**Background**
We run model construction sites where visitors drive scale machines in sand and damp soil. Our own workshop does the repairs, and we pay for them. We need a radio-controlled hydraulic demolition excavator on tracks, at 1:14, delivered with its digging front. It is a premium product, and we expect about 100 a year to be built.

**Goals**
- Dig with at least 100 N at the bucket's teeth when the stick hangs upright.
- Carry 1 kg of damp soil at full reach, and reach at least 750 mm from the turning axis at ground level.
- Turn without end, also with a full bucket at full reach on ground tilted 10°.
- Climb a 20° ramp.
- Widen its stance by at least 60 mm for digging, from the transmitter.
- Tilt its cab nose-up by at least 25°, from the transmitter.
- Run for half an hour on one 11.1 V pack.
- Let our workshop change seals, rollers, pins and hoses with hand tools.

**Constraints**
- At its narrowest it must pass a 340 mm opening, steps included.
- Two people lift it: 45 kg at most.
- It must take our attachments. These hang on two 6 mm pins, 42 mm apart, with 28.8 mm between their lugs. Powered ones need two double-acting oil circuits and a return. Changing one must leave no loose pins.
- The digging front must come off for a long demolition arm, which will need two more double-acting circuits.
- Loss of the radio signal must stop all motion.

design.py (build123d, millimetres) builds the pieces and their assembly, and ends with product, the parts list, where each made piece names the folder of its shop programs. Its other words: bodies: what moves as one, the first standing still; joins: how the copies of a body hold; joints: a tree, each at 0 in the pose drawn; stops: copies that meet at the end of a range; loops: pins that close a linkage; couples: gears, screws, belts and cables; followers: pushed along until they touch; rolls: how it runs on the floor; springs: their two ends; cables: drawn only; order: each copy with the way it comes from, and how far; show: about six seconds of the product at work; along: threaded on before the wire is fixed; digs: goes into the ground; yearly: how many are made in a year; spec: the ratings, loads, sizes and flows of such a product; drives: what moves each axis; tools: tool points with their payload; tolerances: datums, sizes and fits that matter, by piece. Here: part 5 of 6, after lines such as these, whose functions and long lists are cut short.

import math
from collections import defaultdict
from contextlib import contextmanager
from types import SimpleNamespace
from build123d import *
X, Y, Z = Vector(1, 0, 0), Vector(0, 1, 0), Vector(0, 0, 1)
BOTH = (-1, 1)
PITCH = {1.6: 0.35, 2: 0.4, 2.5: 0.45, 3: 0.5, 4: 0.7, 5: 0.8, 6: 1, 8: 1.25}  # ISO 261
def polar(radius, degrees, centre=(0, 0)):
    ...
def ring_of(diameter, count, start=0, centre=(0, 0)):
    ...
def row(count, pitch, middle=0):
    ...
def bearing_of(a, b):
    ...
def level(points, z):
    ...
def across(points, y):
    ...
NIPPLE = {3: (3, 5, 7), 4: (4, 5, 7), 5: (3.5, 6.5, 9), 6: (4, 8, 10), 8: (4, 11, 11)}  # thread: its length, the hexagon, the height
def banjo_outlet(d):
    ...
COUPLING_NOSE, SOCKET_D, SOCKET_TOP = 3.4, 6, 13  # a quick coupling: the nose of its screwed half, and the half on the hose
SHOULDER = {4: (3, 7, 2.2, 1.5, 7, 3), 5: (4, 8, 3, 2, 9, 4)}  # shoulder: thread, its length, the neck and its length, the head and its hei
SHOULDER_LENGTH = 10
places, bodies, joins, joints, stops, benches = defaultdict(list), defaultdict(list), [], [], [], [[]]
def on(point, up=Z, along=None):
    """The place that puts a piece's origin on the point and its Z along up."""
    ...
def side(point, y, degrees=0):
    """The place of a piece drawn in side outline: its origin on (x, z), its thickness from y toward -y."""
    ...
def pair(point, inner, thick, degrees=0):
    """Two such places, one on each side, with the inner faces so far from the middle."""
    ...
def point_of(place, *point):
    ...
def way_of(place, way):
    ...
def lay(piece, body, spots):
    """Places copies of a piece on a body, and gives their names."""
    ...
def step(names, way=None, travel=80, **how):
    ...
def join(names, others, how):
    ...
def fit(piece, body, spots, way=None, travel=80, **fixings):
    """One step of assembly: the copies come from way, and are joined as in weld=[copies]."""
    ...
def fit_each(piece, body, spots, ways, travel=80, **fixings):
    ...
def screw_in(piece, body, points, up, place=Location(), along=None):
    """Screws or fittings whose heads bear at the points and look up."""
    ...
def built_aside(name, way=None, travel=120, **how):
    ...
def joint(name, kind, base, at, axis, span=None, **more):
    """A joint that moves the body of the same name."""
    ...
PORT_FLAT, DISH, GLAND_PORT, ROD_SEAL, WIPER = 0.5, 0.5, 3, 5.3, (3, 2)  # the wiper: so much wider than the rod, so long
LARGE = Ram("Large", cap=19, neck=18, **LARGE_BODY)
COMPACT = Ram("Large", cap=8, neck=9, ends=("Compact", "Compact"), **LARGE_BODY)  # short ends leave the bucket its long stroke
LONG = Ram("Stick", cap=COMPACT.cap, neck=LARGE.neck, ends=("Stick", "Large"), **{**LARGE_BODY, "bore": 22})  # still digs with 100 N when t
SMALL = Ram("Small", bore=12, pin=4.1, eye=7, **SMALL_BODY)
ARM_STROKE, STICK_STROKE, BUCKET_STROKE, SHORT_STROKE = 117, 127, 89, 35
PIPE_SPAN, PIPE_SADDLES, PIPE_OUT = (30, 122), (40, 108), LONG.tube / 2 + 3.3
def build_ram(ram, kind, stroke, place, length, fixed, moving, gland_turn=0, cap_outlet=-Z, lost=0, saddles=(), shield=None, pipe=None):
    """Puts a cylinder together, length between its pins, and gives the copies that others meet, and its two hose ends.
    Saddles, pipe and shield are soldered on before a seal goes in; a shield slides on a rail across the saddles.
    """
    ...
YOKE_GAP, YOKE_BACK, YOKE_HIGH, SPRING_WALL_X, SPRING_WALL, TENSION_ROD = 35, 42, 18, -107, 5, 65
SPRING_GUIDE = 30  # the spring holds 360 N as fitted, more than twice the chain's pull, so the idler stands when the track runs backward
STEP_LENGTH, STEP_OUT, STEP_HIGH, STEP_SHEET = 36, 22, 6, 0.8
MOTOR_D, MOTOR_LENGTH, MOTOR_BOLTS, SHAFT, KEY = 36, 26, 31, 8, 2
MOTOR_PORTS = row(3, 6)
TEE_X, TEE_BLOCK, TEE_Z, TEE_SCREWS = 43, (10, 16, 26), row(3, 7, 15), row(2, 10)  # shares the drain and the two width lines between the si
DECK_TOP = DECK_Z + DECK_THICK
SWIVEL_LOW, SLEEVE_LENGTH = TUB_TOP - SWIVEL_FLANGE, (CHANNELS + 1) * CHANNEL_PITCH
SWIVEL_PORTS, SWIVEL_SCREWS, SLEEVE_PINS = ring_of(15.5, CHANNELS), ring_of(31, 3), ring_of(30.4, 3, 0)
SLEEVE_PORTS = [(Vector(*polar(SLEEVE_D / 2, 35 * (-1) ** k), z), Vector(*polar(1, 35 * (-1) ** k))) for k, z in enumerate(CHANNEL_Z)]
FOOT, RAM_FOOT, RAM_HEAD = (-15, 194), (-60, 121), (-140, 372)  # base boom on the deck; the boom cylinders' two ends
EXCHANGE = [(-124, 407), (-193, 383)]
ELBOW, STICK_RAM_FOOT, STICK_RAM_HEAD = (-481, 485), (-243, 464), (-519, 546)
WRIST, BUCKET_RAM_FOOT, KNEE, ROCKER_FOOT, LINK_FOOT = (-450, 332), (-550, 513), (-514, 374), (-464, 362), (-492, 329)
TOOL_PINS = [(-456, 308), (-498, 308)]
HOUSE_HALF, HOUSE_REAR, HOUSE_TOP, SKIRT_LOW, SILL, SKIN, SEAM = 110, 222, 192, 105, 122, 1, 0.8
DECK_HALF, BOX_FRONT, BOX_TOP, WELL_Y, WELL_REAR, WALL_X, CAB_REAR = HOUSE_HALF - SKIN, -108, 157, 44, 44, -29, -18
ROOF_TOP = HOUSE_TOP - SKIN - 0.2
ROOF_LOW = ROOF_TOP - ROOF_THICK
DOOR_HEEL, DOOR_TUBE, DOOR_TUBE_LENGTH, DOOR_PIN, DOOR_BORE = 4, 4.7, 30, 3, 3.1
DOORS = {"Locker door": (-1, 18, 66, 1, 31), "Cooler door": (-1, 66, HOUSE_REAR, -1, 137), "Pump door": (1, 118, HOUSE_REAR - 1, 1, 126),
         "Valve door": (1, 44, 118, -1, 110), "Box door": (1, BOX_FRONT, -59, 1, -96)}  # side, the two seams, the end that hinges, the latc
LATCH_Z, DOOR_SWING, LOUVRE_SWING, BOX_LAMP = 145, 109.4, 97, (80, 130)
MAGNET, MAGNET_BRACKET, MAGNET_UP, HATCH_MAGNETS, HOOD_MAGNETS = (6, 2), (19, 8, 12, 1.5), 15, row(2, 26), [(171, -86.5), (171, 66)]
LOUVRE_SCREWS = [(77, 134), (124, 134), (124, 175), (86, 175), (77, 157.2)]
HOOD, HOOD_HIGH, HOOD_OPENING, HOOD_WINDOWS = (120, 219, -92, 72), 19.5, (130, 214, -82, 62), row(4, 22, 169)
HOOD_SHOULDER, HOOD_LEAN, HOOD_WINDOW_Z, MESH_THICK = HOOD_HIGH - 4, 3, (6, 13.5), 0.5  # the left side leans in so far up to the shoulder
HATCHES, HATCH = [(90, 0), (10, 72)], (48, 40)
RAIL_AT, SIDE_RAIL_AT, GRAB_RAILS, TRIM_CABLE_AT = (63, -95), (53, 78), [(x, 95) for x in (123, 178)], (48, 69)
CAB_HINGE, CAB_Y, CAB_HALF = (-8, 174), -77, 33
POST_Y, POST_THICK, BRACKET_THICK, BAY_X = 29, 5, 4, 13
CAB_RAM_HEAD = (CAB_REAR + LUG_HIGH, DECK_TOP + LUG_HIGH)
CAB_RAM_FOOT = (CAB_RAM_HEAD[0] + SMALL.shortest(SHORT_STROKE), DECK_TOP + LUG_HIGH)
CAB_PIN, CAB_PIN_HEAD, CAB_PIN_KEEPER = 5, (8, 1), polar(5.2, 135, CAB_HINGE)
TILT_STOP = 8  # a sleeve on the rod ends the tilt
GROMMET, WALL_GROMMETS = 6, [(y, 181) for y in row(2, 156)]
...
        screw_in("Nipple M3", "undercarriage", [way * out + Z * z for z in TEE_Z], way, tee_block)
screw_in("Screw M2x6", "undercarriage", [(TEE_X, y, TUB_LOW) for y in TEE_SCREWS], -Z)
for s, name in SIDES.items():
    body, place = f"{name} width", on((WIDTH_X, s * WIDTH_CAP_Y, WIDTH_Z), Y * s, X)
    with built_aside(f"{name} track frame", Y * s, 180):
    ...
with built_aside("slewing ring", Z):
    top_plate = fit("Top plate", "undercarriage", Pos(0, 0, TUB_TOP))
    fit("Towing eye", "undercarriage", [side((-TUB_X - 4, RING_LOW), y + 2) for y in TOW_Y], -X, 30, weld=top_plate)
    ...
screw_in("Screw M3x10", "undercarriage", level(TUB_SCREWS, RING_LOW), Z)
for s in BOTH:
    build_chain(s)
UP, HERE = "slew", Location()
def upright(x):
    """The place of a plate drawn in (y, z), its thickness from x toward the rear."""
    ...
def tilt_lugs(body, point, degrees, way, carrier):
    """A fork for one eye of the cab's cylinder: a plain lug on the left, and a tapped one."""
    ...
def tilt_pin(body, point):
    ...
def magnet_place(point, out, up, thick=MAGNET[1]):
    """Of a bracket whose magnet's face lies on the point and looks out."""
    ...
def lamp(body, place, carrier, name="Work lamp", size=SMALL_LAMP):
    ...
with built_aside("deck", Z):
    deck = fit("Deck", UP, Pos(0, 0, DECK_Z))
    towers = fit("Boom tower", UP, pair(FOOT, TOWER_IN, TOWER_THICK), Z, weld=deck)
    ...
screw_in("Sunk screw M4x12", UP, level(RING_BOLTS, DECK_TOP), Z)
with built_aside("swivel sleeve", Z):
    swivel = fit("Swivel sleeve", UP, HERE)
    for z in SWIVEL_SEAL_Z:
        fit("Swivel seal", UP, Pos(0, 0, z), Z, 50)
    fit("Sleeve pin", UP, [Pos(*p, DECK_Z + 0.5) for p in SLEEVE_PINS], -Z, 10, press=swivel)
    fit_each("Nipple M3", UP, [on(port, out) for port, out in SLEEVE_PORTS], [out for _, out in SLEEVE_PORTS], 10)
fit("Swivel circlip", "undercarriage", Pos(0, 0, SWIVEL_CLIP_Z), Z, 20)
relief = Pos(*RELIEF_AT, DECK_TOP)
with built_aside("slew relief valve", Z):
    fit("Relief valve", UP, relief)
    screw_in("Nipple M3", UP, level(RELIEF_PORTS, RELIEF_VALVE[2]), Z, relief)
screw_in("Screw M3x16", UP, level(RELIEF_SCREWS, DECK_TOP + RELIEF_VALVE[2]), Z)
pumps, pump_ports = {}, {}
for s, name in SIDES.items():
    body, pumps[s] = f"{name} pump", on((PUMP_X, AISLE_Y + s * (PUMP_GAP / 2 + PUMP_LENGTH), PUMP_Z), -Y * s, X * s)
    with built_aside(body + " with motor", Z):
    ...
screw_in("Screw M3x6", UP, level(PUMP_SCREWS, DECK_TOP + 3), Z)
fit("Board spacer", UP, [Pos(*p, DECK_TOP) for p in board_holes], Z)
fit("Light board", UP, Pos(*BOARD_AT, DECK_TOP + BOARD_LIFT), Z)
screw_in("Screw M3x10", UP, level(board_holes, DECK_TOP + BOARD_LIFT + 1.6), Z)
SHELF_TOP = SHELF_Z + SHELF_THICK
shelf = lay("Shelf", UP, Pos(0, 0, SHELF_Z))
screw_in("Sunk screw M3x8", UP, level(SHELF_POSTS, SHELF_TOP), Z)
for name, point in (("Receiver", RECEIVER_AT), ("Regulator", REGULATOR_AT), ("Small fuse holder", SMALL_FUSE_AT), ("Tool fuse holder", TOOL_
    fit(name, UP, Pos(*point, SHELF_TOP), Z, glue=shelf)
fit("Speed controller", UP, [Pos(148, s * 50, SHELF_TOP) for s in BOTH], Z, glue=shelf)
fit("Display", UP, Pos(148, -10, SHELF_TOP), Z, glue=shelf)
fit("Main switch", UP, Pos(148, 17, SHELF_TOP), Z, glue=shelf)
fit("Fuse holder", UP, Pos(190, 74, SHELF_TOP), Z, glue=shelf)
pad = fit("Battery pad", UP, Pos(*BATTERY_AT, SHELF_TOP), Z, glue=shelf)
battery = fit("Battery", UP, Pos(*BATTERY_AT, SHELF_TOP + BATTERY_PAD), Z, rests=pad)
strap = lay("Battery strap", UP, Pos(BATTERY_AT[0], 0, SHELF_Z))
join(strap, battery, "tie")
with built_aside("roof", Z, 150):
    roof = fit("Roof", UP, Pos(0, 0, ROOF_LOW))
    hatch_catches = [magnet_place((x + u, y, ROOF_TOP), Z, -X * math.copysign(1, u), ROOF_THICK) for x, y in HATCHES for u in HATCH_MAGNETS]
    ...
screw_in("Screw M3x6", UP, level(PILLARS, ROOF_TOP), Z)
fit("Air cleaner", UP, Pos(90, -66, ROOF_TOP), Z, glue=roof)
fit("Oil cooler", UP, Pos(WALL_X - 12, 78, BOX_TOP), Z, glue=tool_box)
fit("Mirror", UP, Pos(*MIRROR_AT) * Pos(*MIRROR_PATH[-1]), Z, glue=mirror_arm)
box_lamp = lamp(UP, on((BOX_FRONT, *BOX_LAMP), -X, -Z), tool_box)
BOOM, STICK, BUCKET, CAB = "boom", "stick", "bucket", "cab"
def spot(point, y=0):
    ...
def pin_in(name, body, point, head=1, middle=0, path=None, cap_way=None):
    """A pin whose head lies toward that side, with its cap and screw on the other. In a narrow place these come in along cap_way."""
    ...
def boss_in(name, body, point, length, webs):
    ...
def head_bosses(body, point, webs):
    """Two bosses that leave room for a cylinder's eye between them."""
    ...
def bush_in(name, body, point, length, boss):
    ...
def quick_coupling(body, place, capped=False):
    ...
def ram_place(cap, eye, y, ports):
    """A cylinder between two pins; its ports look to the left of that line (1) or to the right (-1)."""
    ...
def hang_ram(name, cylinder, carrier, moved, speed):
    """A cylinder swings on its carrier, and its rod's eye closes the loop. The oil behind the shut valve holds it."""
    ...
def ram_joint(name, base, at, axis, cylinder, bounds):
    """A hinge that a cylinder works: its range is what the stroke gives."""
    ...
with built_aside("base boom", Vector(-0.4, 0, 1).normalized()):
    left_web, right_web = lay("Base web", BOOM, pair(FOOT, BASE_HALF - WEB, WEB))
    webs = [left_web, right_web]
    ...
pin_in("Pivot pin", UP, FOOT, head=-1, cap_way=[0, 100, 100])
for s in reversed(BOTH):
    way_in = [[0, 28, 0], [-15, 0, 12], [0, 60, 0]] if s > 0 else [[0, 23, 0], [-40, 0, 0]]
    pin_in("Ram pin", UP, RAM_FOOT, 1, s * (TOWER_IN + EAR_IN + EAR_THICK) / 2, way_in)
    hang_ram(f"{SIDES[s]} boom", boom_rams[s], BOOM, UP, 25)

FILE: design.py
with built_aside("digging boom", Vector(-1, 0, 0.35).normalized()):
    webs = [lay(f"{SIDES[s].title()} boom web", BOOM, Pos(spot(ELBOW)))[0] for s in BOTH]
    step(webs[1:])
    boom_top = fit("Boom top", BOOM, Pos(spot(ELBOW)), -Y, weld=webs)
    boom_belly = fit("Boom belly", BOOM, Pos(spot(ELBOW)), -Y, weld=webs)
    step(webs[:1], -Y)
    back_up, back_off = way_of(BACK, X), way_of(BACK, Y)
    lugs = fit("Stick ram lug", BOOM, pair(STICK_RAM_FOOT, LUG_IN, STRIP, BOOM_SLOPE), back_off, weld=boom_top)
    head_bosses(BOOM, STICK_RAM_FOOT, lugs)
    belly = side(along_x(*BOOM_BELLY[1:], LIFTING_EYE_X), 0, bearing_of(*BOOM_BELLY[1:]))
    pad = fit("Lifting pad", BOOM, belly * on((0, 0, 0), -Y), way_of(belly, -Y), 20, weld=boom_belly)
    fit("Lifting eye", BOOM, belly * Pos(0, -LIFTING_PAD[1], -1), way_of(belly, -Y), 20, weld=pad)
    boom_clamps = {t: fit("Boom clamp", BOOM, [BACK * on((x + t * CLAMP_SHEET / 2, 0, 0), -X * t, Z * t) for x in BOOM_CLAMPS], back_off, weld=boom_top) for t in BOTH}
    for z, y in BOOM_LINES.items():
        line = fit("Boom line", BOOM, BACK * on((BOOM_LINE_X[0], y, z), X), back_up, 230, solder=boom_clamps[math.copysign(1, z)])
        fit_each("Line coupling", BOOM, [BACK * on((x - COUPLING[1] / 2, y, z), X) for x in BOOM_LINE_X], (-back_up, back_up), 10, solder=line)
    for s, place in zip(BOTH, pair(HOSE_CLIP_AT, BOOM_HALF, 1)):
        fit("Hose clip", BOOM, place, Y * s, 10)
        screw_in("Screw M1.6x3", BOOM, [spot((HOSE_CLIP_AT[0] + x, HOSE_CLIP_AT[1] + z), s * (BOOM_HALF + 1)) for x, z in HOSE_CLIP_SCREWS], Y * s)
    for s, web, place in zip(BOTH, webs, pair(STAY_AT, BOOM_NARROW, 1)):
        fit("Lashing eye", BOOM, on(spot(LASHING_AT, s * BOOM_NARROW), X * s, -Z), Y * s, 10, weld=[web])
        fit("Pipe stay", BOOM, place, Y * s, 10)
        screw_in("Screw M1.6x3", BOOM, [spot((STAY_AT[0] + x, STAY_AT[1] + z), s * (BOOM_NARROW + 1)) for x, z in STAY_SCREWS], Y * s)
    for s, place in zip(BOTH, pair(LOCK_AT, BOOM_HALF, 4)):
        fit("Lock cover", BOOM, place, Y * s, 10)
        screw_in("Screw M2x6", BOOM, [spot((LOCK_AT[0] + x, LOCK_AT[1] + z), s * (BOOM_HALF + 4)) for x, z in LOCK_SCREWS], Y * s)
for point in EXCHANGE:
    pin_in("Pivot pin", BOOM, point)

stick_lines = {s: [side((STICK_LINE_AT[0] + k * STICK_LINE_STEP[0], STICK_LINE_AT[1] + k * STICK_LINE_STEP[1]), s * (STICK_HALF + LINE_CLAMP / 2)) for k in STICK_LINES[s]] for s in BOTH}
along_leg = lambda bearing, s: on((0, 0, 0), polar(1, bearing), -Z * s)
with built_aside("stick", -X):
    webs = lay("Stick web", STICK, pair(ELBOW, STICK_HALF - WEB, WEB))
    step(webs[1:])
    for name in ("Stick rear", "Stick front"):
        fit(name, STICK, side(ELBOW, STICK_HALF - WEB), -Y, weld=webs)
    step(webs[:1], -Y)
    fit("Stick bridge", STICK, on(spot(STICK_BRIDGE), Z, -X), -X, weld=webs)
    elbow_length = 2 * (BOOM_NARROW - BOOM_WEB - SIDE_PLAY)
    elbow_boss = boss_in("Elbow boss", STICK, ELBOW, elbow_length, webs)
    wrist_bosses = [boss_in("Wrist boss", STICK, point, 2 * STICK_HALF, webs) for point in (WRIST, ROCKER_FOOT)]
    for point in (STICK_RAM_HEAD, BUCKET_RAM_FOOT):
        head_bosses(STICK, point, webs)
    for s, web in zip(BOTH, webs):
        for place in stick_lines[s]:
            with built_aside(f"stick line {len(places['Stick line']) + 1}", Y * s, 15):
                line = fit("Stick line", STICK, place)
                for leg in (place * along_leg(bearing, s) for bearing in STICK_LINE_WAYS):
                    join(fit("Line clamp", STICK, leg * Pos(0, 0, STICK_CLAMP_AT), way_of(leg, Z), 15, solder=line), [web], "solder")
                    fit("Line coupling", STICK, leg * Pos(0, 0, STICK_LINE_LEG - COUPLING[1] / 2), way_of(leg, Z), 10, solder=line)
    bush_in("Pivot bush", STICK, ELBOW, elbow_length, elbow_boss)
    for point, boss in zip((WRIST, ROCKER_FOOT), wrist_bosses):
        bush_in("Wrist bush", STICK, point, 2 * STICK_HALF, boss)
pin_in("Elbow pin", BOOM, ELBOW)

stick_ram = ram_place(STICK_RAM_FOOT, STICK_RAM_HEAD, 0, -1)
barrel_line = stick_ram * Pos(PIPE_OUT + LINE_D / 2, 0, 0)
with built_aside("stick cylinder", way_of(stick_ram, X), 60):
    stick_cylinder = build_ram(LONG, "Stick", STICK_STROKE, stick_ram, math.dist(STICK_RAM_FOOT, STICK_RAM_HEAD), "stick barrel", "stick rod",
                               saddles=[stick_ram * Pos(0, 0, z) * Rot(Z=180) for z in PIPE_SADDLES], pipe=barrel_line)
pin_in("Head pin", BOOM, STICK_RAM_FOOT)
pin_in("Head pin", STICK, STICK_RAM_HEAD)
hang_ram(STICK, stick_cylinder, BOOM, STICK, 35)

with built_aside("coupler with bucket", -Z, 40):
    coupler = fit("Coupler", BUCKET, Pos(spot(WRIST)))
    fit_each("Coupler cheek", BUCKET, pair(WRIST, CHEEK_IN, CHEEK_THICK), (-Y, Y), 20, weld=coupler)
    with built_aside("bucket", path=[list(spot(polar(12, HOOK_RISE))), [50, 0, 0]], turn={"at": list(spot(TOOL_PINS[0])), "axis": list(-Y), "angle": 35}):
        shell = fit("Bucket shell", BUCKET, side(WRIST, BUCKET_IN))
        beam = fit("Bucket beam", BUCKET, Pos(BUCKET_BEAM_X, 0, BUCKET_TOP - STRIP - BUCKET_BEAM[1] / 2), X, 20, weld=shell)
        for s, place, outside in zip(BOTH, pair(WRIST, BUCKET_IN, BUCKET_WEB), pair(WRIST, BUCKET_IN + BUCKET_WEB, 1)):
            wall = fit("Bucket side", BUCKET, place, Y * s, 20, weld=shell + beam)
            for name in ("Bucket cheek", "Wear plate"):
                fit(name, BUCKET, outside, Y * s, 20, weld=wall)
        under = way_of(LIP, -Y)
        lip = fit("Bucket lip", BUCKET, LIP * on((0, -LIP_THICK, 0), Y, X), under, 20, weld=shell)
        fit("Wear strip", BUCKET, [LIP * on((-LIP_LENGTH - 5 - k * WEAR_PITCH, 0, 0), -Y, X) for k in range(6)], under, 20, weld=shell)
        for k in range(3):
            angle = LIP_SLOPE - 90 - math.degrees((k + 0.4) * WEAR_PITCH / BUCKET_RADIUS)
            fit("Wear strip", BUCKET, on(spot(polar(BUCKET_RADIUS, angle, BUCKET_CENTRE)), spot(polar(1, angle)), spot(polar(1, angle + 90))), spot(polar(1, angle)), 20, weld=shell)
        fit("Bucket lug", BUCKET, pair(WRIST, CHEEK_IN + SIDE_PLAY, CHEEK_THICK), Z, 20, weld=shell)
        fit("Tooth", BUCKET, [LIP * Pos(0, 0, z) for z in TOOTH_Y], way_of(LIP, X), 20, solder=lip)
        for point in TOOL_PINS:
            pin_in("Link pin", BUCKET, point)
    bolt_at, lever_way = on((LOCK_TIP, 0, LOCK_Z), X, Z), spot(polar(1, -90 - LOCK_SWING / 2))
    lock_spring = fit("Lock spring", BUCKET, bolt_at * Pos(0, 0, LOCK_LENGTH), -X, 45)
    lock_bolt = fit("Lock bolt", "lock bolt", bolt_at, -X, 35)
    lock_key = fit("Lock key", "lock key", on(spot(LOCK_KEY_AT), Y, -lever_way), Y, 45)
    lock_lever = fit("Lock lever", "lock key", on(spot(LOCK_KEY_AT) - lever_way * 2.2, lever_way), -lever_way, 35, press=lock_key)
    with built_aside("oil block", -X, 20):
        fit("Oil block", BUCKET, Pos(spot(WRIST)))
        screw_in("Nipple M3", BUCKET, [oil_port(*port) for port in OIL_PORTS], PORT_WAY, along=Y)
        for port in OIL_PORTS:
            quick_coupling(BUCKET, on(oil_outlet(*port), -Z, Y), capped=True)
    screw_in("Screw M2x20", BUCKET, [(OIL_BLOCK_NOSE, y, z) for y, z in OIL_SCREWS], -X)
pin_in("Link pin", BUCKET, WRIST)
fit("Link", "link", side(KNEE, 0, bearing_of(KNEE, LINK_FOOT)), Vector(-0.4, 0, 1).normalized(), 40)
pin_in("Link pin", BUCKET, LINK_FOOT)
bucket_ram, length = ram_place(BUCKET_RAM_FOOT, KNEE, 0, 1), math.dist(BUCKET_RAM_FOOT, KNEE)
with built_aside("bucket cylinder", way_of(bucket_ram, -X), 60):
    bucket_cylinder = build_ram(COMPACT, "Bucket", BUCKET_STROKE, bucket_ram, length, "bucket barrel", "bucket rod", -90, Z, shield="Bucket shield")
pin_in("Head pin", STICK, BUCKET_RAM_FOOT)
fit_each("Rocker", "rocker", pair(ROCKER_FOOT, CHEEK_IN, CHEEK_THICK, bearing_of(ROCKER_FOOT, KNEE)), (-Y, Y), 20)
for point in (ROCKER_FOOT, KNEE):
    pin_in("Link pin", "rocker", point)

ram_joint(BOOM, UP, spot(FOOT), Y, boom_rams[-1], (-80, 50))
ram_joint(STICK, BOOM, spot(ELBOW), -Y, stick_cylinder, (-115, 45))
ram_joint(BUCKET, STICK, spot(WRIST), -Y, bucket_cylinder, (-30, 145))
joint("rocker", "hinge", STICK, spot(ROCKER_FOOT), Y)
joint("link", "hinge", "rocker", spot(KNEE), Y)
loops.append({"between": ["link", BUCKET], "at": list(spot(LINK_FOOT)), "axis": list(Y)})
hang_ram(BUCKET, bucket_cylinder, STICK, "rocker", 35)  # nothing but the driver keeps the fully curled bucket off the boom when the stick is drawn in
joint("lock key", "hinge", BUCKET, spot(LOCK_KEY_AT), -Y, [0, LOCK_SWING], holds_by="hand")
joint("lock bolt", "slide", BUCKET, bolt_at.position, X, [0, LOCK_TRAVEL])
stops.extend({"joint": "lock key", "at": at, "between": lock_lever + coupler} for at in (0, LOCK_SWING))
followers = [{"joint": "lock bolt", "between": lock_bolt + lock_lever, "toward": -1}]
springs.append({"copy": lock_spring[0], **{end: [body, list(point_of(bolt_at, 0, 0, LOCK_LENGTH + z))] for end, body, z in (("from", "lock bolt", 0), ("to", BUCKET, LOCK_SPRING[3]))}})

# ---------------------------------------------------------------- assembly: cab, doors and hatches

cab_left, cab_right = CAB_Y - CAB_HALF, CAB_Y + CAB_HALF
in_cab = lambda y: side(CAB_HINGE, y)
with built_aside("cab with guard", -X, 160):
    cradle = fit("Cradle", CAB, in_cab(cab_right - CAB_SKIN))
    tilt_lugs(CAB, CAB_RAM_HEAD, -90, X, cradle)
    guard_posts = fit("Guard post", CAB, [in_cab(CAB_Y + s * POST_Y + POST_THICK / 2) for s in BOTH], X, weld=cradle)
    fit("Cab sill", CAB, Pos(0, CAB_Y, 0) * upright(CAB_FRONT), -X, weld=cradle)
    cab_catch = magnet_place((CAB_MAGNET_X, cab_left + CAB_SKIN, CAB_FLOOR + CRADLE_THICK + MAGNET_UP), -Y, Z)
    cab_bracket = fit("Magnet bracket", CAB, cab_catch, Z, 20, weld=cradle)
    left_wall = fit("Cab left wall", CAB, in_cab(cab_left + CAB_SKIN), -Y, weld=cradle)
    right_wall = fit("Cab right wall", CAB, in_cab(cab_right), Y, weld=cradle)
    cab_roof = fit("Cab roof", CAB, in_cab(cab_right - CAB_SKIN), Z, weld=left_wall + right_wall)
    catwalk = fit("Catwalk", CAB, Pos(0, cab_left, 0), -Y, solder=left_wall)
    for x, s in zip(CATWALK_X, BOTH):
        end = x - s * CATWALK_END
        step_plate = fit("Step plate", CAB, Pos(0, cab_left, 0) * upright(end - STEP_SHEET * (s < 0)), -Y, 20, solder=catwalk)
        loop_at = (end + s * (STEP_SHEET + LOOP_WIRE / 2), cab_left - STEP_SHEET, CATWALK_Z[1] - 1.2 - LOOP_HALF)
        fit("Step loop", CAB, on(loop_at, -Y, Z), -Y, 20, solder=catwalk + step_plate)
    fit("Grab rail", CAB, on((-148.3, cab_left, 148), -Y, (0.03, 0, 1)), -Y, solder=left_wall)
    knuckles = [Pos(CAB_DOOR_X - 0.2, cab_left - KNUCKLE / 2, z) for z in CAB_DOOR_HINGES]
    with built_aside("cab door with hinges", -Y, 20):
        cab_door = fit("Cab door", "cab door", in_cab(cab_left + CAB_SKIN))
        for place in knuckles:
            leaves = lay("Cab hinge moving leaf", "cab door", place) + lay("Cab hinge fixed leaf", CAB, place)
            step(leaves, -Y, 10)
            joins.extend([[leaves[0], cab_door[0], "solder"], [leaves[1], left_wall[0], "solder"]])
        fit("Door handle", "cab door", in_cab(cab_left), -Y, 10, glue=cab_door)
    inside = {-1: cab_left + CAB_SKIN + GLASS, 1: cab_right - CAB_SKIN}
    for name, trim, body, s, wall in (("Door pane", "Door window frame", "cab door", -1, cab_door), ("Quarter pane", "Quarter frame", CAB, -1, left_wall), ("Right pane", "Right window frame", CAB, 1, right_wall)):
        frame, pane = lay(trim, body, in_cab(cab_right if s > 0 else cab_left + CAB_SKIN)), lay(name, body, in_cab(inside[s]))
        for names in (frame, pane):
            step(names, path=[[0, -10 * s, 0], [0, 0, -10], [-140, 0, 0]])
        join(pane, wall + frame, "glue")
    back = spot(polar(1, bearing_of(*CAB_TOP[:2]) + 90))
    pane = lay("Rear pane", CAB, on(spot(between(*CAB_TOP[:2], sum(REAR_PANE[:2]) / 2), CAB_Y) + back * CAB_SKIN, back, Y))
    step(pane, path=[[-10, 0, 0], [-140, 0, -10]])
    join(pane, cab_roof, "glue")
    screw_in("Screw M1.6x3", CAB, across(CAB_SCREWS, cab_left), -Y)
    fit("Cab grommet", CAB, on((CAB_REAR, CAB_Y, CAB_GROMMET), -X), X, 6)
    cab_magnet = fit("Door magnet", CAB, cab_catch * Pos(0, 0, MAGNET_BRACKET[-1]), Z, 10, glue=cab_bracket)
    fit("Cab interior", CAB, Pos(0, CAB_Y, CAB_FLOOR + CRADLE_THICK), -X, 140, glue=cradle)
    screen = fit("Windscreen", CAB, in_cab(cab_right - CAB_SKIN), Vector(-1, 0, -0.1).normalized(), 40, glue=left_wall + right_wall)
    fit("Wiper", CAB, in_cab(cab_right - 12), -X, 20, glue=screen)
    cab_lamps = [lamp(CAB, on(spot(BROW_LAMP, CAB_Y + s * CAB_INSIDE / 2), -Y * s, -X), wall) for s, wall in zip(BOTH, (left_wall, right_wall))]
    with built_aside("cab guard", -X, 160):
        guard_foot = fit("Guard foot", CAB, Pos(0, CAB_Y, 0) * upright(CAB_FRONT - 2))
        hoops = lay("Guard hoop", CAB, [Pos(CAB_HINGE[0], CAB_Y + s * POST_Y, CAB_HINGE[1]) for s in BOTH])
        step(hoops[:1], -Y)
        bars = fit("Guard bar", CAB, [on((x, CAB_Y - POST_Y + GUARD_ROD / 2, z), Y) for x, z in GUARD_BARS], Y, weld=hoops)
        step(hoops[1:], Y)
        join(hoops, guard_foot, "weld")
        roof_guard = fit("Roof guard", CAB, Pos(0, CAB_Y, GUARD_TOP - 0.75), Z, weld=hoops)
        fit("Guard slat", CAB, [in_cab(y + 0.5) for y in row(SLATS, 5.3, CAB_Y)], Vector(-1, 0, 0.16).normalized(), 20, weld=bars[:3])
    screw_in("Screw M2x6", CAB, [(CAB_FRONT - 2, CAB_Y + y, z) for y, z in GUARD_SCREWS], -X)
    screw_in("Screw M2x10", CAB, [(HOOP_SCREW_X, CAB_Y + s * POST_Y, GUARD_TOP + GUARD_ROD / 2) for s in BOTH], Z)
    fit("Beacon", CAB, Pos(BEACON_AT[0], CAB_Y + BEACON_AT[1], GUARD_TOP + 0.75), Z, glue=roof_guard)
    cab_lamps.append(lamp(CAB, on(spot(POST_LAMP, CAB_Y - POST_Y - POST_THICK / 2), -Y, X), guard_posts[:1]))
    with built_aside("cab cylinder", X):
        cab_ram = build_ram(SMALL, "Short", SHORT_STROKE, on(spot(CAB_RAM_FOOT, CAB_Y), -X, Z), SMALL.shortest(SHORT_STROKE), "cab barrel", "cab rod", lost=TILT_STOP)
    tilt_pin(CAB, CAB_RAM_HEAD)
post_face = CAB_Y - POST_Y - POST_THICK / 2
fit("Cab pin", CAB, on(spot(CAB_HINGE, post_face), -Y), -Y, 70)
screw_in("Screw M2x5", CAB, [spot(CAB_PIN_KEEPER, post_face - CAB_PIN_HEAD[1])], -Y)
tilt_pin(UP, CAB_RAM_FOOT)  # through the cooler door's opening
ram_joint(CAB, UP, spot(CAB_HINGE, CAB_Y), Y, cab_ram, (-5, 60))
hang_ram(CAB, cab_ram, UP, CAB, 9)
joint("cab door", "hinge", CAB, knuckles[0].position, Z, [0, 180])
stops.append({"joint": "cab door", "at": 0, "between": cab_door + cab_magnet})

for name, (s, front, rear, end, latch) in DOORS.items():
    body, axis = name.lower(), door_axis(name)
    magnet = fit("Door magnet", UP, door_catches[name] * Pos(0, 0, MAGNET_BRACKET[-1]), Y * s, 20, glue=[door_brackets[name]])
    with built_aside(f"{body} with its tube", Z, 90):
        door = fit(name, body, Pos(*axis, 0))
        fit("Door tube", body, Pos(*axis, SILL + SEAM / 2), -Y * s, 20, solder=door)
        fit("Latch", body, side((latch, LATCH_Z), s * HOUSE_HALF + (s > 0) * SKIN), Y * s, 10, glue=door)
        if name == "Cooler door":
            fit("Louvre", body, side((0, 0), -HOUSE_HALF), -Y, 10)
            screw_in("Screw M1.6x3", body, across(LOUVRE_SCREWS, -HOUSE_HALF - SKIN), -Y)
            fit("Mesh", body, side((0, 0), 0.5 - DECK_HALF), Y, 10, glue=door)
    joint(body, "hinge", UP, (*axis, SILL), Z * (-s * end), [0, LOUVRE_SWING if name == "Cooler door" else DOOR_SWING], lifts_off=True)
    stops.append({"joint": body, "at": 0, "between": door + magnet})

for name, centre in zip(("valve hatch", "tank hatch"), HATCHES):
    with built_aside(name, Z, 20):
        hatch = fit("Hatch", name, Pos(*centre, ROOF_TOP))
        fit("Hatch lip", name, Pos(*centre, ROOF_LOW), -Z, 10, weld=hatch)
    joint(name, "slide", UP, (*centre, ROOF_TOP), Z, [0, 20], loose=True)
with built_aside("hood", Z, 30):
    hood = fit("Hood", "hood", Pos(0, 0, ROOF_TOP))
    fit("Exhaust", "hood", on(EXHAUST + Z * ROOF_TOP, EXHAUST_WAY), EXHAUST_WAY, 10, glue=hood)
    hood_side = on((0, HOOD[2], ROOF_TOP), (0, -HOOD_SHOULDER, HOOD_LEAN), X)
    mesh = fit("Hood mesh", "hood", hood_side, -Y, 10, glue=hood)
    fit("Hood frame", "hood", hood_side * Pos(0, 0, MESH_THICK), -Y, 10, glue=mesh)
    fit("Door magnet", "hood", [Pos(*p, ROOF_TOP) for p in HOOD_MAGNETS], -Z, 10, glue=hood)
joint("hood", "slide", UP, (HOOD[0], 0, ROOF_TOP), Z, [0, 30], loose=True)

# ---------------------------------------------------------------- hoses and wires

cables = []


def lead(d, start, vias, end, finish="black rubber"):
    """From one (body, point, way out) to another, through points (x, y, z) on the first body or (body, point)."""
    vias = [(via[0], Vector(via[1])) if isinstance(via, tuple) and len(via) == 2 else (start[0], Vector(via)) for via in vias]
    points = [Vector(start[1]), *(point for _, point in vias), Vector(end[1])]
    ways = [Vector(start[2]), *((c - b).normalized() + (b - a).normalized() for a, b, c in zip(points, points[1:], points[2:])), -Vector(end[2])]
    rounded = lambda vector: [round(v, 2) + 0.0 for v in vector]
    cables.append({"d": d, "finish": finish, "through": [[body, rounded(p), rounded(way.normalized())] for body, p, way in zip([start[0], *(b for b, _ in vias), end[0]], points, ways)]})


def mouth(body, place, point, way):
    return body, point_of(place, *point), way_of(place, way)


# The swivel's channels, from the lowest: the motors' drain, two for right travel, two for the width, two for left travel.
# A motor's middle port is its drain. Drain and width lines are shared between the sides in the tee block.
under_port = lambda k: ("undercarriage", (*SWIVEL_PORTS[k], SWIVEL_LOW - NIPPLE[4][2]), -Z)
tee_port = lambda k, way: mouth("undercarriage", tee_block, way * (TEE_BLOCK[way != -X] / 2 + NIPPLE[3][2]) + Z * TEE_Z[k], way)
lead(3, under_port(0), [(18, 0, 51)], tee_port(0, -X))
lead(3, under_port(3), [(0, 3, 49), (14, 4, 50), (24, 1, 56.5)], tee_port(1, -X))
lead(3, under_port(4), [(0, -3, 46), (13, -4, 49), (21, -2, 61)], tee_port(2, -X))
for s, channels in ((-1, (5, 0, 6)), (1, (2, 0, 1))):
    for k, end in zip(channels, sorted(hose_ends[f"{SIDES[s]} travel"], key=lambda end: end[1].Z)):
        (x, y), z = SWIVEL_PORTS[k], end[1].Z - 3
        start, in_tub = (under_port(k), [(x + 3, y + s * 12, 49.5), (x + 9, s * 36, 50), (x + 17, s * 58, z + 18)]) if k else (tee_port(0, Y * s), [(38, s * 36, 52), (30, s * 58, z + 18)])
        lead(3, start, in_tub + [(36, s * 77, z + 20), (58, s * 83.5, z - 2), (96, s * 83, z - 2)], end)
    cap_end, gland_end = hose_ends[f"{SIDES[s]} width"]
    lead(3, tee_port(1, Y * s), [(34, s * 26, 58.5), (12, s * 20.5, 60)], cap_end)
    lead(3, tee_port(2, Y * s), [(36, s * 42, 64), (16, s * 68, 61)], gland_end)

# From the valves to their cylinders and motors; the spare section is plugged.
VALVE_TOP = DECK_TOP + VALVE_HIGH
valve_port = lambda section, k: (UP, (VALVE_X + WORK_PORT_X[k], SPOOL_Y[section], VALVE_TOP + NIPPLE[5][2]), Z)
sleeve_port = lambda k: (UP, SLEEVE_PORTS[k][0] + SLEEVE_PORTS[k][1] * NIPPLE[3][2], SLEEVE_PORTS[k][1])
tank_drain = lambda k: (UP, (TANK_DRAINS[k], TANK_Y[0] - NIPPLE[3][2], RETURN_Z), -Y)
relief_port = lambda k: mouth(UP, relief, (*RELIEF_PORTS[k], RELIEF_VALVE[2] + NIPPLE[3][2]), Z)
slew_ports = [mouth(UP, slew_face, (-MOTOR_D / 2 - 4, y, 6 - MOTOR_LENGTH), -X) for y in MOTOR_PORTS]


def over_valve(section, k):
    """Up from a port and forward; behind the tank, inward first."""
    y, z = SPOOL_Y[section], 162 + 6 * k
    return [(VALVE_X - 10 + 6 * k, y - 12, z), (88, 34, z)] if y > TANK_Y[0] else [(VALVE_X - 20, y * 0.9, z)]


for k in (0, 1):
    end = hose_ends[CAB][k]
    lead(3, valve_port("cab", k), over_valve("cab", k) + [(end[1].X + 16, CAB_Y, 162 + 6 * k)] * k, end)
    for section, channel in (("left travel", (5, 6)[k]), ("right travel", (2, 1)[k]), ("width", (3, 4)[k])):
        _, point, way = sleeve_port(channel)
        lead(3, valve_port(section, k), over_valve(section, k) + [(62, point.Y * 1.4 - 8, max(point.Z + 4, 134)), (42, point.Y * 0.95, point.Z + 1)], sleeve_port(channel))
    y, v = slew_ports[2 - 2 * k][1].Y, RELIEF_AT[1] + RELIEF_PORTS[k][1]
    lead(3, valve_port("slew", k), over_valve("slew", k) + [(56, v, 156)], relief_port(2 + k))
    lead(3, relief_port(k), [(28, v - 3, 150), (26, 12, 165 + 3 * k), (6, y, 168), (-14, y, 167), (-58, y, 153), (-69, y, 142)], slew_ports[2 - 2 * k])
    lead(3, valve_port("boom", k), over_valve("boom", k) + [(70, -32, 148 + 4 * k), (52, -37, 134 + 4 * k), (34 + 4 * k, -38, 150), (26 + 7 * k, -38, 186)],
         mouth(BOOM, BANK, (2 - TEE_HALF, BANK_ROWS[k], -ARCH_HALF - TEE_OUT), -X))
lead(3, slew_ports[1], [(-69, 0, 142), (-58, 0, 153), (-14, 0, 167), (26, 2, 168), (46, 18, 171)], tank_drain(0))
lead(3, sleeve_port(0), [(28, 15.5, 119), (40, 15, 124), (48, 14, 142), (56, 20, 166)], tank_drain(1))

bank_foot = lambda y, z: mouth(BOOM, BANK, (BANK_PATH[0][0] - COUPLING[1] / 2, y, z), -X)
hanging = lambda y, z: [(72, z, 144 + y / 2), (52, z, 128 + y / 2), (26 + y / 2, z, 150), (18 + y, z, 176 + y / 2)]  # the loop that the lowered boom takes up
for section, lines in BANK_PAIRS.items():
    for k, (y, z) in enumerate(BANK_ORDER[line] for line in lines):
        lead(3, valve_port(section, k), over_valve(section, k) + hanging(y, z), bank_foot(y, z))
lead(3, bank_foot(*BANK_ORDER[-1]), [(UP, p) for p in ((34, 28, 184), (37, 25, 150), (51, 20, 136), (63, 17, 150), (63.5, 23, 168))], tank_drain(2))
lead(3, mouth(BOOM, BANK, Vector(RETURN_PATH[-1]) - X * COUPLING[1] / 2, -X), [(UP, p) for p in ((32, 38, 192), (36, 34, 156), (54, 26, 137), (70, 18, 150), (70.5, 23, 168))], tank_drain(3))

# Tank to pumps, level and under oil, in 8 x 6 hose; pumps to the middle galleries; each outer gallery to its own port on the tank.
CHECK_VALVE = 15  # keeps a load from running back through a pump that is just starting
feed_port = lambda s, k: (UP, (VALVE_X + GALLERY_X[k], valve_middle(s, len(SECTIONS[s])) + feed_y(s, len(SECTIONS[s])), VALVE_TOP + (CHECK_VALVE if k == 1 else NIPPLE[5][2])), Z)

for s, x, returns in zip(BOTH, SUCTION_X, (tank_returns[:2], tank_returns[2:])):
    y = AISLE_Y + 4.2 * s
    lead(8, mouth(UP, pump_ports[s, 8], banjo_outlet(8), X), [(u, y, SUCTION_Z) for u in (146, 126, 108, 93, 86)] + [(x + 7, y + 7, SUCTION_Z)] * (s < 0), (UP, (x, TANK_Y[0] - NIPPLE[8][2], SUCTION_Z), -Y))
    lead(4, mouth(UP, pump_ports[s, 5], banjo_outlet(5), X), [(158, y, 139), (140, y, 141), (126, y, 153), (116, y + s * 11, 170)], feed_port(s, 1))
    for k, place in zip((0, 2), returns):
        end = mouth(UP, place, banjo_outlet(5), X)
        rise = [(VALVE_X + GALLERY_X[k] - 7, -8, 174), end[1] + end[2] * 34] if s < 0 else [(VALVE_X + GALLERY_X[k] - 7, 34, 172), end[1] + end[2] * 15]
        lead(4, feed_port(s, k), rise, end)

# The boom cylinders, from the tees beside the bank.
for s in BOTH:
    cap_end, gland_end = hose_ends[f"{SIDES[s]} boom"]
    tee = lambda k: mouth(BOOM, BANK, (2 + TEE_HALF, BANK_ROWS[k], s * (ARCH_HALF + TEE_OUT)), X)
    beside_bank = lambda k: point_of(BANK, 56, BANK_ROWS[k], s * (ARCH_HALF + TEE_OUT + 0.5))
    lead(3, tee(0), [beside_bank(0), (-78, s * 36, 330), (-101, s * 32, 342)], cap_end)
    lead(3, tee(1), [beside_bank(1), (-74, s * 38, 345), (-99, s * 36, 316)], gland_end)

# Across the exchange joint, the stick's pin and the wrist.
boom_order = sorted(BOOM_LINES, reverse=True)
line_end = lambda z, k: mouth(BOOM, BACK, (BOOM_LINE_X[k] + (2 * k - 1) * COUPLING[1] / 2, BOOM_LINES[z], z), X * (2 * k - 1))
coupling = lambda y, z: mouth(BOOM, BANK, (MANIFOLD_X + MANIFOLD_THICK + SOCKET_TOP, y + LINE_JOG, z), X)
under_cage = lambda z: point_of(BANK, 164, 14, z)
for (y, z), line in zip(BANK_ORDER[:3] + BANK_ORDER[-4:], boom_order):
    lead(3, coupling(y, z), [under_cage(z), point_of(BACK, -18, 18, -z), point_of(BACK, -62, 11, line * 1.15)], line_end(line, 1))
pipe_end = lambda k: mouth("stick barrel", barrel_line, (0, 0, PIPE_SPAN[k] + (2 * k - 1) * COUPLING[1] / 2), Z * (2 * k - 1))
lead(3, pipe_end(1), [], hose_ends[STICK][1])
for (y, z), end, high in zip(BANK_ORDER[5:7], (hose_ends[STICK][0], pipe_end(0)), (30, 38)):
    lead(3, coupling(y, z), [under_cage(z), point_of(BACK, -20, high - 12, -z), point_of(BACK, -100, high, -z)] + [point_of(stick_ram, 22, 0, 6)] * (high > 30), end)
TOOL_LOOP = [(STICK, (-449, 386), (-430, 383), 0.9), (STICK, (-453, 370), (-437, 360), 1), ("rocker", (-475, 371), (-466, 355), 1), ("rocker", (-502, 385), (-498, 367), 1),
             ("link", (-522, 391), (-531, 385), 1), ("link", (-531, 378), (-545, 376), 0.7), (BUCKET, (-527, 351), (-534, 350), 0.2)]  # the inner and the outer hose, and how far aside
for s, lines, ram_end in ((-1, boom_order[:3], hose_ends[BUCKET][0]), (1, boom_order[:2:-1], hose_ends[BUCKET][1])):
    inner, *outer = sorted(lines, key=abs)
    over_elbow = lambda k: [(-456, s * (18 + 4 * k), 506), (-492 - k, s * (21 + 3.5 * k), 504), (STICK, (-506, s * (22 + 3.5 * k), 482))]
    to_ram = [(STICK, (-512, s * 21, 462)), (STICK, (-526, s * 17, 466)), (STICK, (-528.5, s * 4, 484))] if s < 0 else [(STICK, (-521, s * 20, 468)), (STICK, (-531, s * 19, 440))]
    lead(3, line_end(inner, 0), over_elbow(0) + to_ram, ram_end)
    for k, (line, place, port) in enumerate(zip(outer, stick_lines[s], OIL_PORTS[::-s][:len(outer)][::-1]), 1):
        upper, lower = (mouth(STICK, place * along_leg(bearing, s), (0, 0, STICK_LINE_LEG + COUPLING[1] / 2), Z) for bearing in STICK_LINE_WAYS)
        lead(3, line_end(line, 0), over_elbow(k) + [(STICK, (-490 + 8 * k, s * (20 + k), 462))], upper)
        share, out = (k - 1) / (len(outer) - 1), 21.5 + 2.2 * k
        loop = [(body, spot(a) * (1 - share) + spot(b) * share + Y * (s * out * wide + port[1] * (1 - wide))) for body, a, b, wide in TOOL_LOOP]
        lead(3, lower, loop, (BUCKET, oil_port(*port) + PORT_WAY * NIPPLE[3][2], PORT_WAY))

PLUS, MINUS, SIGNAL = "red rubber", "black rubber", "#c8742a plastic"
shelf_point = lambda x, y, high, way=Z: (UP, (x, y, SHELF_TOP + high), way)
regulator = lambda x, y: shelf_point(REGULATOR_AT[0] + x, REGULATOR_AT[1] + y, 10)
receiver = lambda k: shelf_point(RECEIVER_AT[0] + row(17, 2.54)[k], RECEIVER_AT[1] - 8, 14)
small_fuse = lambda x: shelf_point(SMALL_FUSE_AT[0] + x, SMALL_FUSE_AT[1], 14)
tool_fuse = lambda x: shelf_point(TOOL_FUSE_AT[0] + x, TOOL_FUSE_AT[1], 8)
plug = lambda name: (UP, (BOARD_AT[0] + BOARD_PLUGS[name][0], BOARD_AT[1] + BOARD_PLUGS[name][1], DECK_TOP + BOARD_LIFT + 1.6), Z)
lead(3, shelf_point(204, 60, 28, Y), [(204, 70, 179)], shelf_point(201, 74, 16), PLUS)
lead(3, shelf_point(179, 74, 16), [(166, 66, 180), (158, 36, 180)], shelf_point(154, 20, 16), PLUS)
for s in BOTH:
    lead(2.5, shelf_point(146, 17 + 4 * s, 16), [(144, 20 + 8 * s, 177), (142, s * 34 + 4, 175)], shelf_point(142, s * 50, 11), PLUS)
    lead(2.5, shelf_point(172, 60, 28, Y), [(164, 67, 178), (160, 46 + 14 * s, 174)] + [(158, -30, 174)] * (s < 0), shelf_point(154, s * 50, 11), MINUS)
    for k in range(3):
        x, z = polar(17.5, 164 + 9 * k, (PUMP_X, PUMP_Z))
        y = point_of(pumps[s], 0, 0, -5).Y
        lead(1.6, shelf_point(146 + 3 * k, s * 72, 6, Y * s), [(148 + 3 * k, s * 77, 154), (154 + 2 * k, s * 73, 146.5), (163, y + s * 10, 145.5), (166.5, y + s * 2, 141 - 2 * k)], (UP, (x, y, z), spot(polar(1, 164 + 9 * k))), MINUS)
    lead(1.2, receiver(8 - 8 * s), [(134 + 10 * (s < 0), 76, 178), (129, s * 54 + 8, 166)], shelf_point(136, s * 54, 5, -X), SIGNAL)
lead(2, shelf_point(137, 17, 8, -X), [(131, 6, 167), (136, -40, 178), (162, -86, 179), (188, -94, 179)], small_fuse(7), PLUS)
lead(1.6, small_fuse(-7), [(176, -94, 173)], regulator(16, 0), PLUS)
lead(1.6, shelf_point(136, -66, 6, -X), [(130, -75, 164), (132, -87, 171)], regulator(-16, 5), MINUS)
lead(1.2, shelf_point(140, 8, 12, -Y), [], shelf_point(140, 0, 8), PLUS)
lead(1.2, shelf_point(148, -28, 6, Y), [(148, -26.5, 166)], shelf_point(148, -20, 8), MINUS)
lead(2, regulator(-5, 0), [(142, -82, 180), (134, 0, 181), (140, 84, 181), (150, 100, 177)], shelf_point(RECEIVER_AT[0], RECEIVER_AT[1] + 7, 14), PLUS)
lead(1.6, regulator(-16, -5), [(126, -90, 178), (94, -66, 172), (83, -55, 140)], plug("6V in"), PLUS)
for k, y in enumerate(SPOOL_Y.values()):
    lead(1.2, (UP, (SERVO_X + 12, y, SPOOL_Z + 16.7), Z), [(153, y + 1, 148.6), (146, y + 2, 149), (138, y + 3, 149), (133, y + 3, 149), (128, y + 4, 156), (130, y / 3 + 54, 174), (134 + 2 * k, 82, 178)], receiver(k + 1), SIGNAL)
lead(1.2, receiver(14), [(180, 92, 175)], tool_fuse(-6), PLUS)
up_the_boom = [(BOOM, point_of(BANK, x, 2, -26)) for x in (-12, 40, MANIFOLD_X + 4)]
lead(1.2, tool_fuse(6), [(188, 92, 180), (130, 66, 184), (96, -4, 176), (74, -28, 150), (52, -30, 131), (33, -30, 150), (26, -26, 184), *up_the_boom], mouth(BOOM, BANK, (MANIFOLD_X + MANIFOLD_THICK + 4, 5.5, -3), -Z), MINUS)
for k, s in enumerate(BOTH):
    to_tail = [(84, s * 26 - 26, 152), (102, s * 54 - 10, 178), (128, s * 76, 183), (200, s * 79, 182), *((x, *WALL_GROMMETS[k]) for x in (214, 228))]
    lead(1.2, plug(f"{SIDES[s]} rear"), to_tail + [(251, s * 64, 179), (257, s * 60, 186), (257, s * 60, 194)], weight_lamps[k], MINUS)
    upper, lower = ((UP, (TAIL_SEAT - 10, s * 80, z), -X) for z in (137, 121))
    lead(1.2, plug(f"{SIDES[s]} tail"), to_tail + [(254, s * 79, 176), (256, s * 80, 146)], upper, MINUS)
    lead(1.2, upper, [(256, s * 81, 129)], lower, MINUS)
to_cab = [(56, -52, 146), (30, -69, 148), (4, -73, 152)]
for s, end in zip(BOTH, cab_lamps):
    inside_cab = [(-13, CAB_Y + 0.7 * s, CAB_GROMMET - 1), (-22, CAB_Y + 0.7 * s, CAB_GROMMET), (-27, CAB_Y + 6 * s, 176), (-28, CAB_Y + 26 * s, 226), (-44, CAB_Y + 28 * s, 235), (-80, CAB_Y + 28 * s, 235), (-108, CAB_Y + 28 * s, 233), (-131, CAB_Y + 28.5 * s, 232.5)]
    lead(1.2, plug(f"{SIDES[s]} brow"), to_cab + [(CAB, point) for point in inside_cab], end, MINUS)
lead(1.2, plug("cab post"), to_cab + [(CAB, (-14, -84, 164)), (CAB, (-14, -92, 188)), (CAB, (-5, -104, 208)), (CAB, (-8, -111, 218)), (CAB, (-20, -112, 226))], cab_lamps[2], MINUS)
lead(1.2, plug("beacon"), to_cab + [(CAB, (-14, -81, 164)), (CAB, (-14, -84, 188)), (CAB, (-17, -88, 230))], (CAB, (BEACON_AT[0], CAB_Y + BEACON_AT[1], GUARD_TOP + 0.75), -Z), MINUS)
lead(1.2, plug("tool box"), [(72, 4, 160), (85, 44, 178), (78, 74, 183), (50, 89, 183), (-10, 89, 183), (-22, 84, 170), (-27, 81, 150), (-60, 80, 138), (-100, 80, 138), (-108, 80, 138)], box_lamp, MINUS)
# The antennas, their cable and the lance are trim, and carry nothing.
lead(2, (UP, (ANTENNAS[1][0] - 3, ANTENNAS[1][1], HOUSE_TOP + 3), -X), [(214, 82, 195), (150, 84, 208), (93, 82, 232), (72, 72, 240), (51, 69, 222)], (UP, (*TRIM_CABLE_AT, ROOF_LOW), Z))

# ---------------------------------------------------------------- materials and bought parts

STEEL, SHEET, TURNING_STEEL = "mild steel S235", "steel DC01", "free-cutting steel 11SMnPb30"
STAINLESS, TURNING, PIN_STEEL, ALUMINIUM = "stainless steel 304", "stainless steel 303", "stainless steel 420", "aluminium 6061-T6"
BRASS, CAST_BRASS, BRONZE, WIRE = "brass C360", "brass CC754S", "phosphor bronze", "brass C260"
WHITE, SLATE, RED, BLACK, SILVER = "#f2f3f5 paint", "#3b5268 paint", "#c4161c paint", "black paint", "#b9bcc2 paint"
WORK_LAMP, SERVO = "LED work lamp 1:14, white, 3 V 20 mA", "hobby servo micro 13 g, metal gears, 0.18 N m"
FLOOD_LAMP = "LED flood lamp 1:14 on a stalk, white, 3 V 20 mA"
PUMP = "hydraulic gear pump 0.25 cm3, 0.8 l/min, with relief valve set to 3 MPa"
PUMP_MOTOR = "brushless outrunner motor 3542, 400 KV, 11.1 V 15 A, shaft 5"
QUICK_COUPLING = "self-sealing hydraulic quick coupling M3 with release sleeve, for 3 mm hose"
SLEW_BEARING = "crossed roller bearing 70 x 100 x 13, split outer ring, 27.7 kN"


def made(material, finish, **more):
    return {"material": material, "finish": finish, **more}


def standard(name, finish="stainless steel"):
    return {"bought": name, "finish": finish}


def unit(name, material, finish, grams, **more):
    return {"bought": name, "material": material, "finish": finish, "grams": grams, **more}


def thread(d, start, along, length, male=False):
    return {"male": male, "d": d, "pitch": PITCH[d], "from": list(Vector(start)), "to": list(Vector(start) + along * length)}


def o_ring(size):
    return {"bought": f"ORING {size}", "material": "rubber NBR", "finish": "black rubber"}


def hard_pin(d, length):
    return unit(f"hardened dowel pin ISO 8734 {d} x {length}", "bearing steel", "ground steel", round(d * d * length / 162, 1))


def bush(size, grams):
    return unit(f"wrapped composite bush {size}", "bronze", "bronze", grams)


def nipple(d, hose):
    return unit(f"hydraulic hose nipple M{d} with sleeve nut, for {hose} mm hose", "brass", "nickel", d * d / 12, threads=[thread(d, (0, 0, 0), -Z, NIPPLE[d][0], True)])


def banjo(d, hose):
    return {**nipple(d, hose), "bought": f"hydraulic banjo fitting M{d} with two sealing rings, for {hose} mm hose"}


def shoulder_screw(d, grams):
    m, length, _, neck = SHOULDER[d][:4]
    return unit(f"shoulder screw {d} x {SHOULDER_LENGTH}, M{m}, 12.9", "alloy steel 12.9", "blackened steel", grams, threads=[thread(m, (0, 0, -neck), -Z, length - neck, True)])


def wiper_ring(rod):
    return unit(f"rod wiper {rod} x {rod + WIPER[0]} x {WIPER[1]}, NBR", "rubber NBR", "black rubber", 0.1)


def oil_motor(shaft, grams, **more):
    return unit(f"hydraulic gerotor motor 1.5 cm3 with planetary reducer 10.25:1, 6 N m at 3 MPa, keyed shaft 8 x {shaft}", "steel", "steel", grams, **more)


MOTOR_THREADS = [thread(3, p, -Z, 7) for p in level(ring_of(MOTOR_BOLTS, 4, 45), 0)]

PIECES = {
    "Large cap": made(BRASS, SLATE),
    "Compact cap": made(BRASS, SLATE),
    "Stick cap": made(BRASS, SLATE),
    "Small cap": made(BRASS, "brass"),
    "Width cap": made(BRASS, "brass"),
    "Arm barrel": made(BRASS, SLATE),
    "Stick barrel": made(BRASS, SLATE),
    "Bucket barrel": made(BRASS, SLATE),
    "Short barrel": made(BRASS, "brass"),
    "Width barrel": made(BRASS, "brass"),
    "Large gland": made(BRASS, SLATE),
    "Stick gland": made(BRASS, SLATE),
    "Small gland": made(BRASS, "brass"),
    "Width gland": made(BRASS, "brass"),
    "Large piston": made(BRONZE, "bronze"),
    "Stick piston": made(BRONZE, "bronze"),
    "Small piston": made(BRONZE, "bronze"),
    "Width piston": made(BRONZE, "bronze"),
    "Arm rod": made(TURNING, "polished stainless steel"),
    "Stick rod": made(TURNING, "polished stainless steel"),
    "Bucket rod": made(TURNING, "polished stainless steel"),
    "Short rod": made(TURNING, "polished stainless steel"),
    "Large rod eye": made(BRASS, "nickel"),
    "Compact rod eye": made(BRASS, "nickel"),
    "Small rod eye": made(BRASS, "brass"),
    "Width rod eye": made(BRASS, "brass"),
    "Large bore seal": o_ring("15x1.5"),
    "Stick bore seal": o_ring("19x1.5"),
    "Large rod seal": o_ring("10x1.5"),
    "Small bore seal": o_ring("10x1"),
    "Small rod seal": o_ring("6x1"),
    "Width bore seal": o_ring("14x1"),
    "Large rod wiper": wiper_ring(LARGE.rod),
    "Small rod wiper": wiper_ring(SMALL.rod),
    "Nipple M3": nipple(3, 3),
    "Nipple M4": nipple(4, 3),
    "Banjo M3": banjo(3, 3),
    "Banjo M5": banjo(5, 4),
    "Banjo M8": banjo(8, 8),
    "Plug M4": standard("ISO4026 M4x4"),
    "Plug M5": standard("ISO4026 M5x4"),
    "Plug M6": standard("ISO4026 M6x4"),
    "Nipple M5": nipple(5, 3),
    "Return nipple": nipple(5, 4),
    "Check valve": {**nipple(5, 4), "bought": "screw-in hydraulic check valve M5 with sleeve nut, for 4 mm hose"},
    "Nipple M8": nipple(8, 8),
    "Sprocket": made("steel C45", "blackened steel"),
    "Track shoe": made(STAINLESS, "#8f8d88 stainless steel"),
    "Track pin": standard("ISO2338 2.5x18"),
    "Master pin": unit("slotted spring pin ISO 8752 2.5 x 16, heavy duty, 4.38 kN", "spring steel", "oiled spring steel", 0.4, flexible=True),
    "Bottom roller": made(BRASS, SLATE),
    "Carrier roller": made(TURNING, "stainless steel"),
    "Roller axle": standard("ISO2338 3x30"),
    "Bottom axle": made(TURNING, "stainless steel"),
    "Track frame": made(CAST_BRASS, SLATE),
    "Roller guard": made(CAST_BRASS, SLATE),
    "Idler": made(TURNING, "#8f8d88 stainless steel"),
    "Idler bush": bush("6 x 8 x 6", 1),
    "Idler axle": made(PIN_STEEL, "stainless steel"),
    "Idler yoke": made(BRASS, "brass"),
    "Tension rod": standard(f"ROD M4x{TENSION_ROD}"),
    "Tension nut": standard("ISO10511 M4"),
    "Tension spring": made("spring steel", "blackened steel"),
    "Spring guide": unit(f"spacer sleeve 10 x 4.3 x {SPRING_GUIDE}", "PA6", "white plastic", 2.2),
    "Idler cover": made(SHEET, SLATE),
    "Beam": made(STAINLESS, "stainless steel"),
    "Beam cover": made(SHEET, SLATE),
    "Step": made(STAINLESS, "stainless steel"),
    "Step post": made(STEEL, SLATE),
    "Motor mount": made("cast steel", SLATE),
    "Motor cover": made(CAST_BRASS, SLATE),
    "Travel motor": oil_motor("43", 120, threads=MOTOR_THREADS),
    "Travel motor shaft": oil_motor("43", 30),
    "Slew motor": oil_motor("11.5", 120, threads=MOTOR_THREADS),
    "Slew motor shaft": oil_motor("11.5", 20),
    "Spindle": made(TURNING_STEEL, "blackened steel"),
    "Hub": made(TURNING_STEEL, "blackened steel"),
    "Drive cover": made(TURNING_STEEL, "blackened steel"),
    "Hub bearing inner ring": standard("BEARING 6804"),
    "Hub bearing outer ring": standard("BEARING 6804"),
    "Hub seal": unit("rotary shaft seal 24 x 32 x 4, NBR", "rubber NBR", "black rubber", 3),
    "Hub circlip": unit("shaft circlip DIN 471 20 x 1.2", "spring steel", "blackened steel", 1.3, flexible=True),
    "Centre frame": made(CAST_BRASS, SLATE),
    "Tee block": made(BRASS, "brass"),
    "Top plate": made(STEEL, SLATE),
    "Towing eye": made(STEEL, RED),
    "Slew hub": made(TURNING, "stainless steel"),
    "Slew ring": made(TURNING, "chrome"),
    "Dowel": standard("ISO2338 4x8"),
    "Slew spacer": made(ALUMINIUM, "aluminium"),
    "Slew clamp": made(STAINLESS, "stainless steel"),
    "Slew bearing inner ring": unit(SLEW_BEARING, "bearing steel", "ground steel", 150),
    "Slew bearing outer ring": unit(SLEW_BEARING, "bearing steel", "ground steel", 200),
    "Slew gear": made("steel C45", "blackened steel"),
    "Slew pinion": made("case-hardening steel 16MnCr5", "blackened steel"),
    "Relief valve": unit("hydraulic cross-port relief valve, both ways set to 3.3 MPa, four ports M3", "aluminium", BLACK, 20, threads=[thread(3, p, -Z, 5) for p in level(RELIEF_PORTS, RELIEF_VALVE[2])]),
    "Swivel spindle": made(TURNING, "stainless steel"),
    "Swivel sleeve": made(BRASS, "brass"),
    "Swivel circlip": unit("shaft circlip DIN 471 22 x 1.2", "spring steel", "blackened steel", 1.5, flexible=True),
    "Sleeve pin": standard("ISO2338 2.5x8"),
    "Swivel seal": o_ring("23.5x1.5"),
    "Deck": made(STEEL, WHITE),
    "Boom tower": made(STEEL, WHITE),
    "Tower boss": made(STEEL, WHITE),
    "Ram lug": made(STEEL, WHITE),
    "Cab bracket": made(STEEL, SLATE),
    "Tilt lug": made(STEEL, SLATE),
    "Tapped tilt lug": made(STEEL, SLATE),
    "Tilt stop": made(BRASS, "brass"),
    "Rear wall": made(STEEL, WHITE),
    "Roof pillar": made(STEEL, WHITE),
    "Shelf pillar": made(STEEL, WHITE),
    "Left skirt": made(SHEET, WHITE),
    "Right skirt": made(SHEET, WHITE),
    "Tank panel": made(SHEET, WHITE),
    "Locker door": made(SHEET, WHITE),
    "Cooler door": made(SHEET, WHITE),
    "Pump door": made(SHEET, WHITE),
    "Valve door": made(SHEET, WHITE),
    "Box door": made(SHEET, WHITE),
    "Door tube": made(BRASS, "brass"),
    "Door collar": made(BRASS, "brass"),
    "Door pin": hard_pin(DOOR_PIN, 45),
    "Door magnet": standard("MAGNET 6x2", "nickel"),
    "Hatch magnet": standard("MAGNET 6x1.5", "nickel"),
    "Magnet bracket": made(SHEET, WHITE),
    "Louvre": made(SHEET, BLACK),
    "Mesh": made(STAINLESS, BLACK),
    "Latch": made(SHEET, BLACK),
    "Tool box": made(SHEET, WHITE),
    "Well wall": made(SHEET, WHITE),
    "Bay wall": made(SHEET, WHITE),
    "Roof": made(SHEET, SLATE),
    "Hatch": made(SHEET, SLATE),
    "Hatch lip": made(SHEET, SLATE),
    "Hood": made("PA12", "#5a7088 paint"),
    "Hood mesh": made(STAINLESS, BLACK),
    "Hood frame": made(SHEET, "#cfd6e0 paint"),
    "Exhaust": made(ALUMINIUM, "aluminium"),
    "Rail": made(WIRE, SILVER),
    "Mid rail": made(WIRE, SILVER),
    "Side rail": made(WIRE, SILVER),
    "Side mid rail": made(WIRE, SILVER),
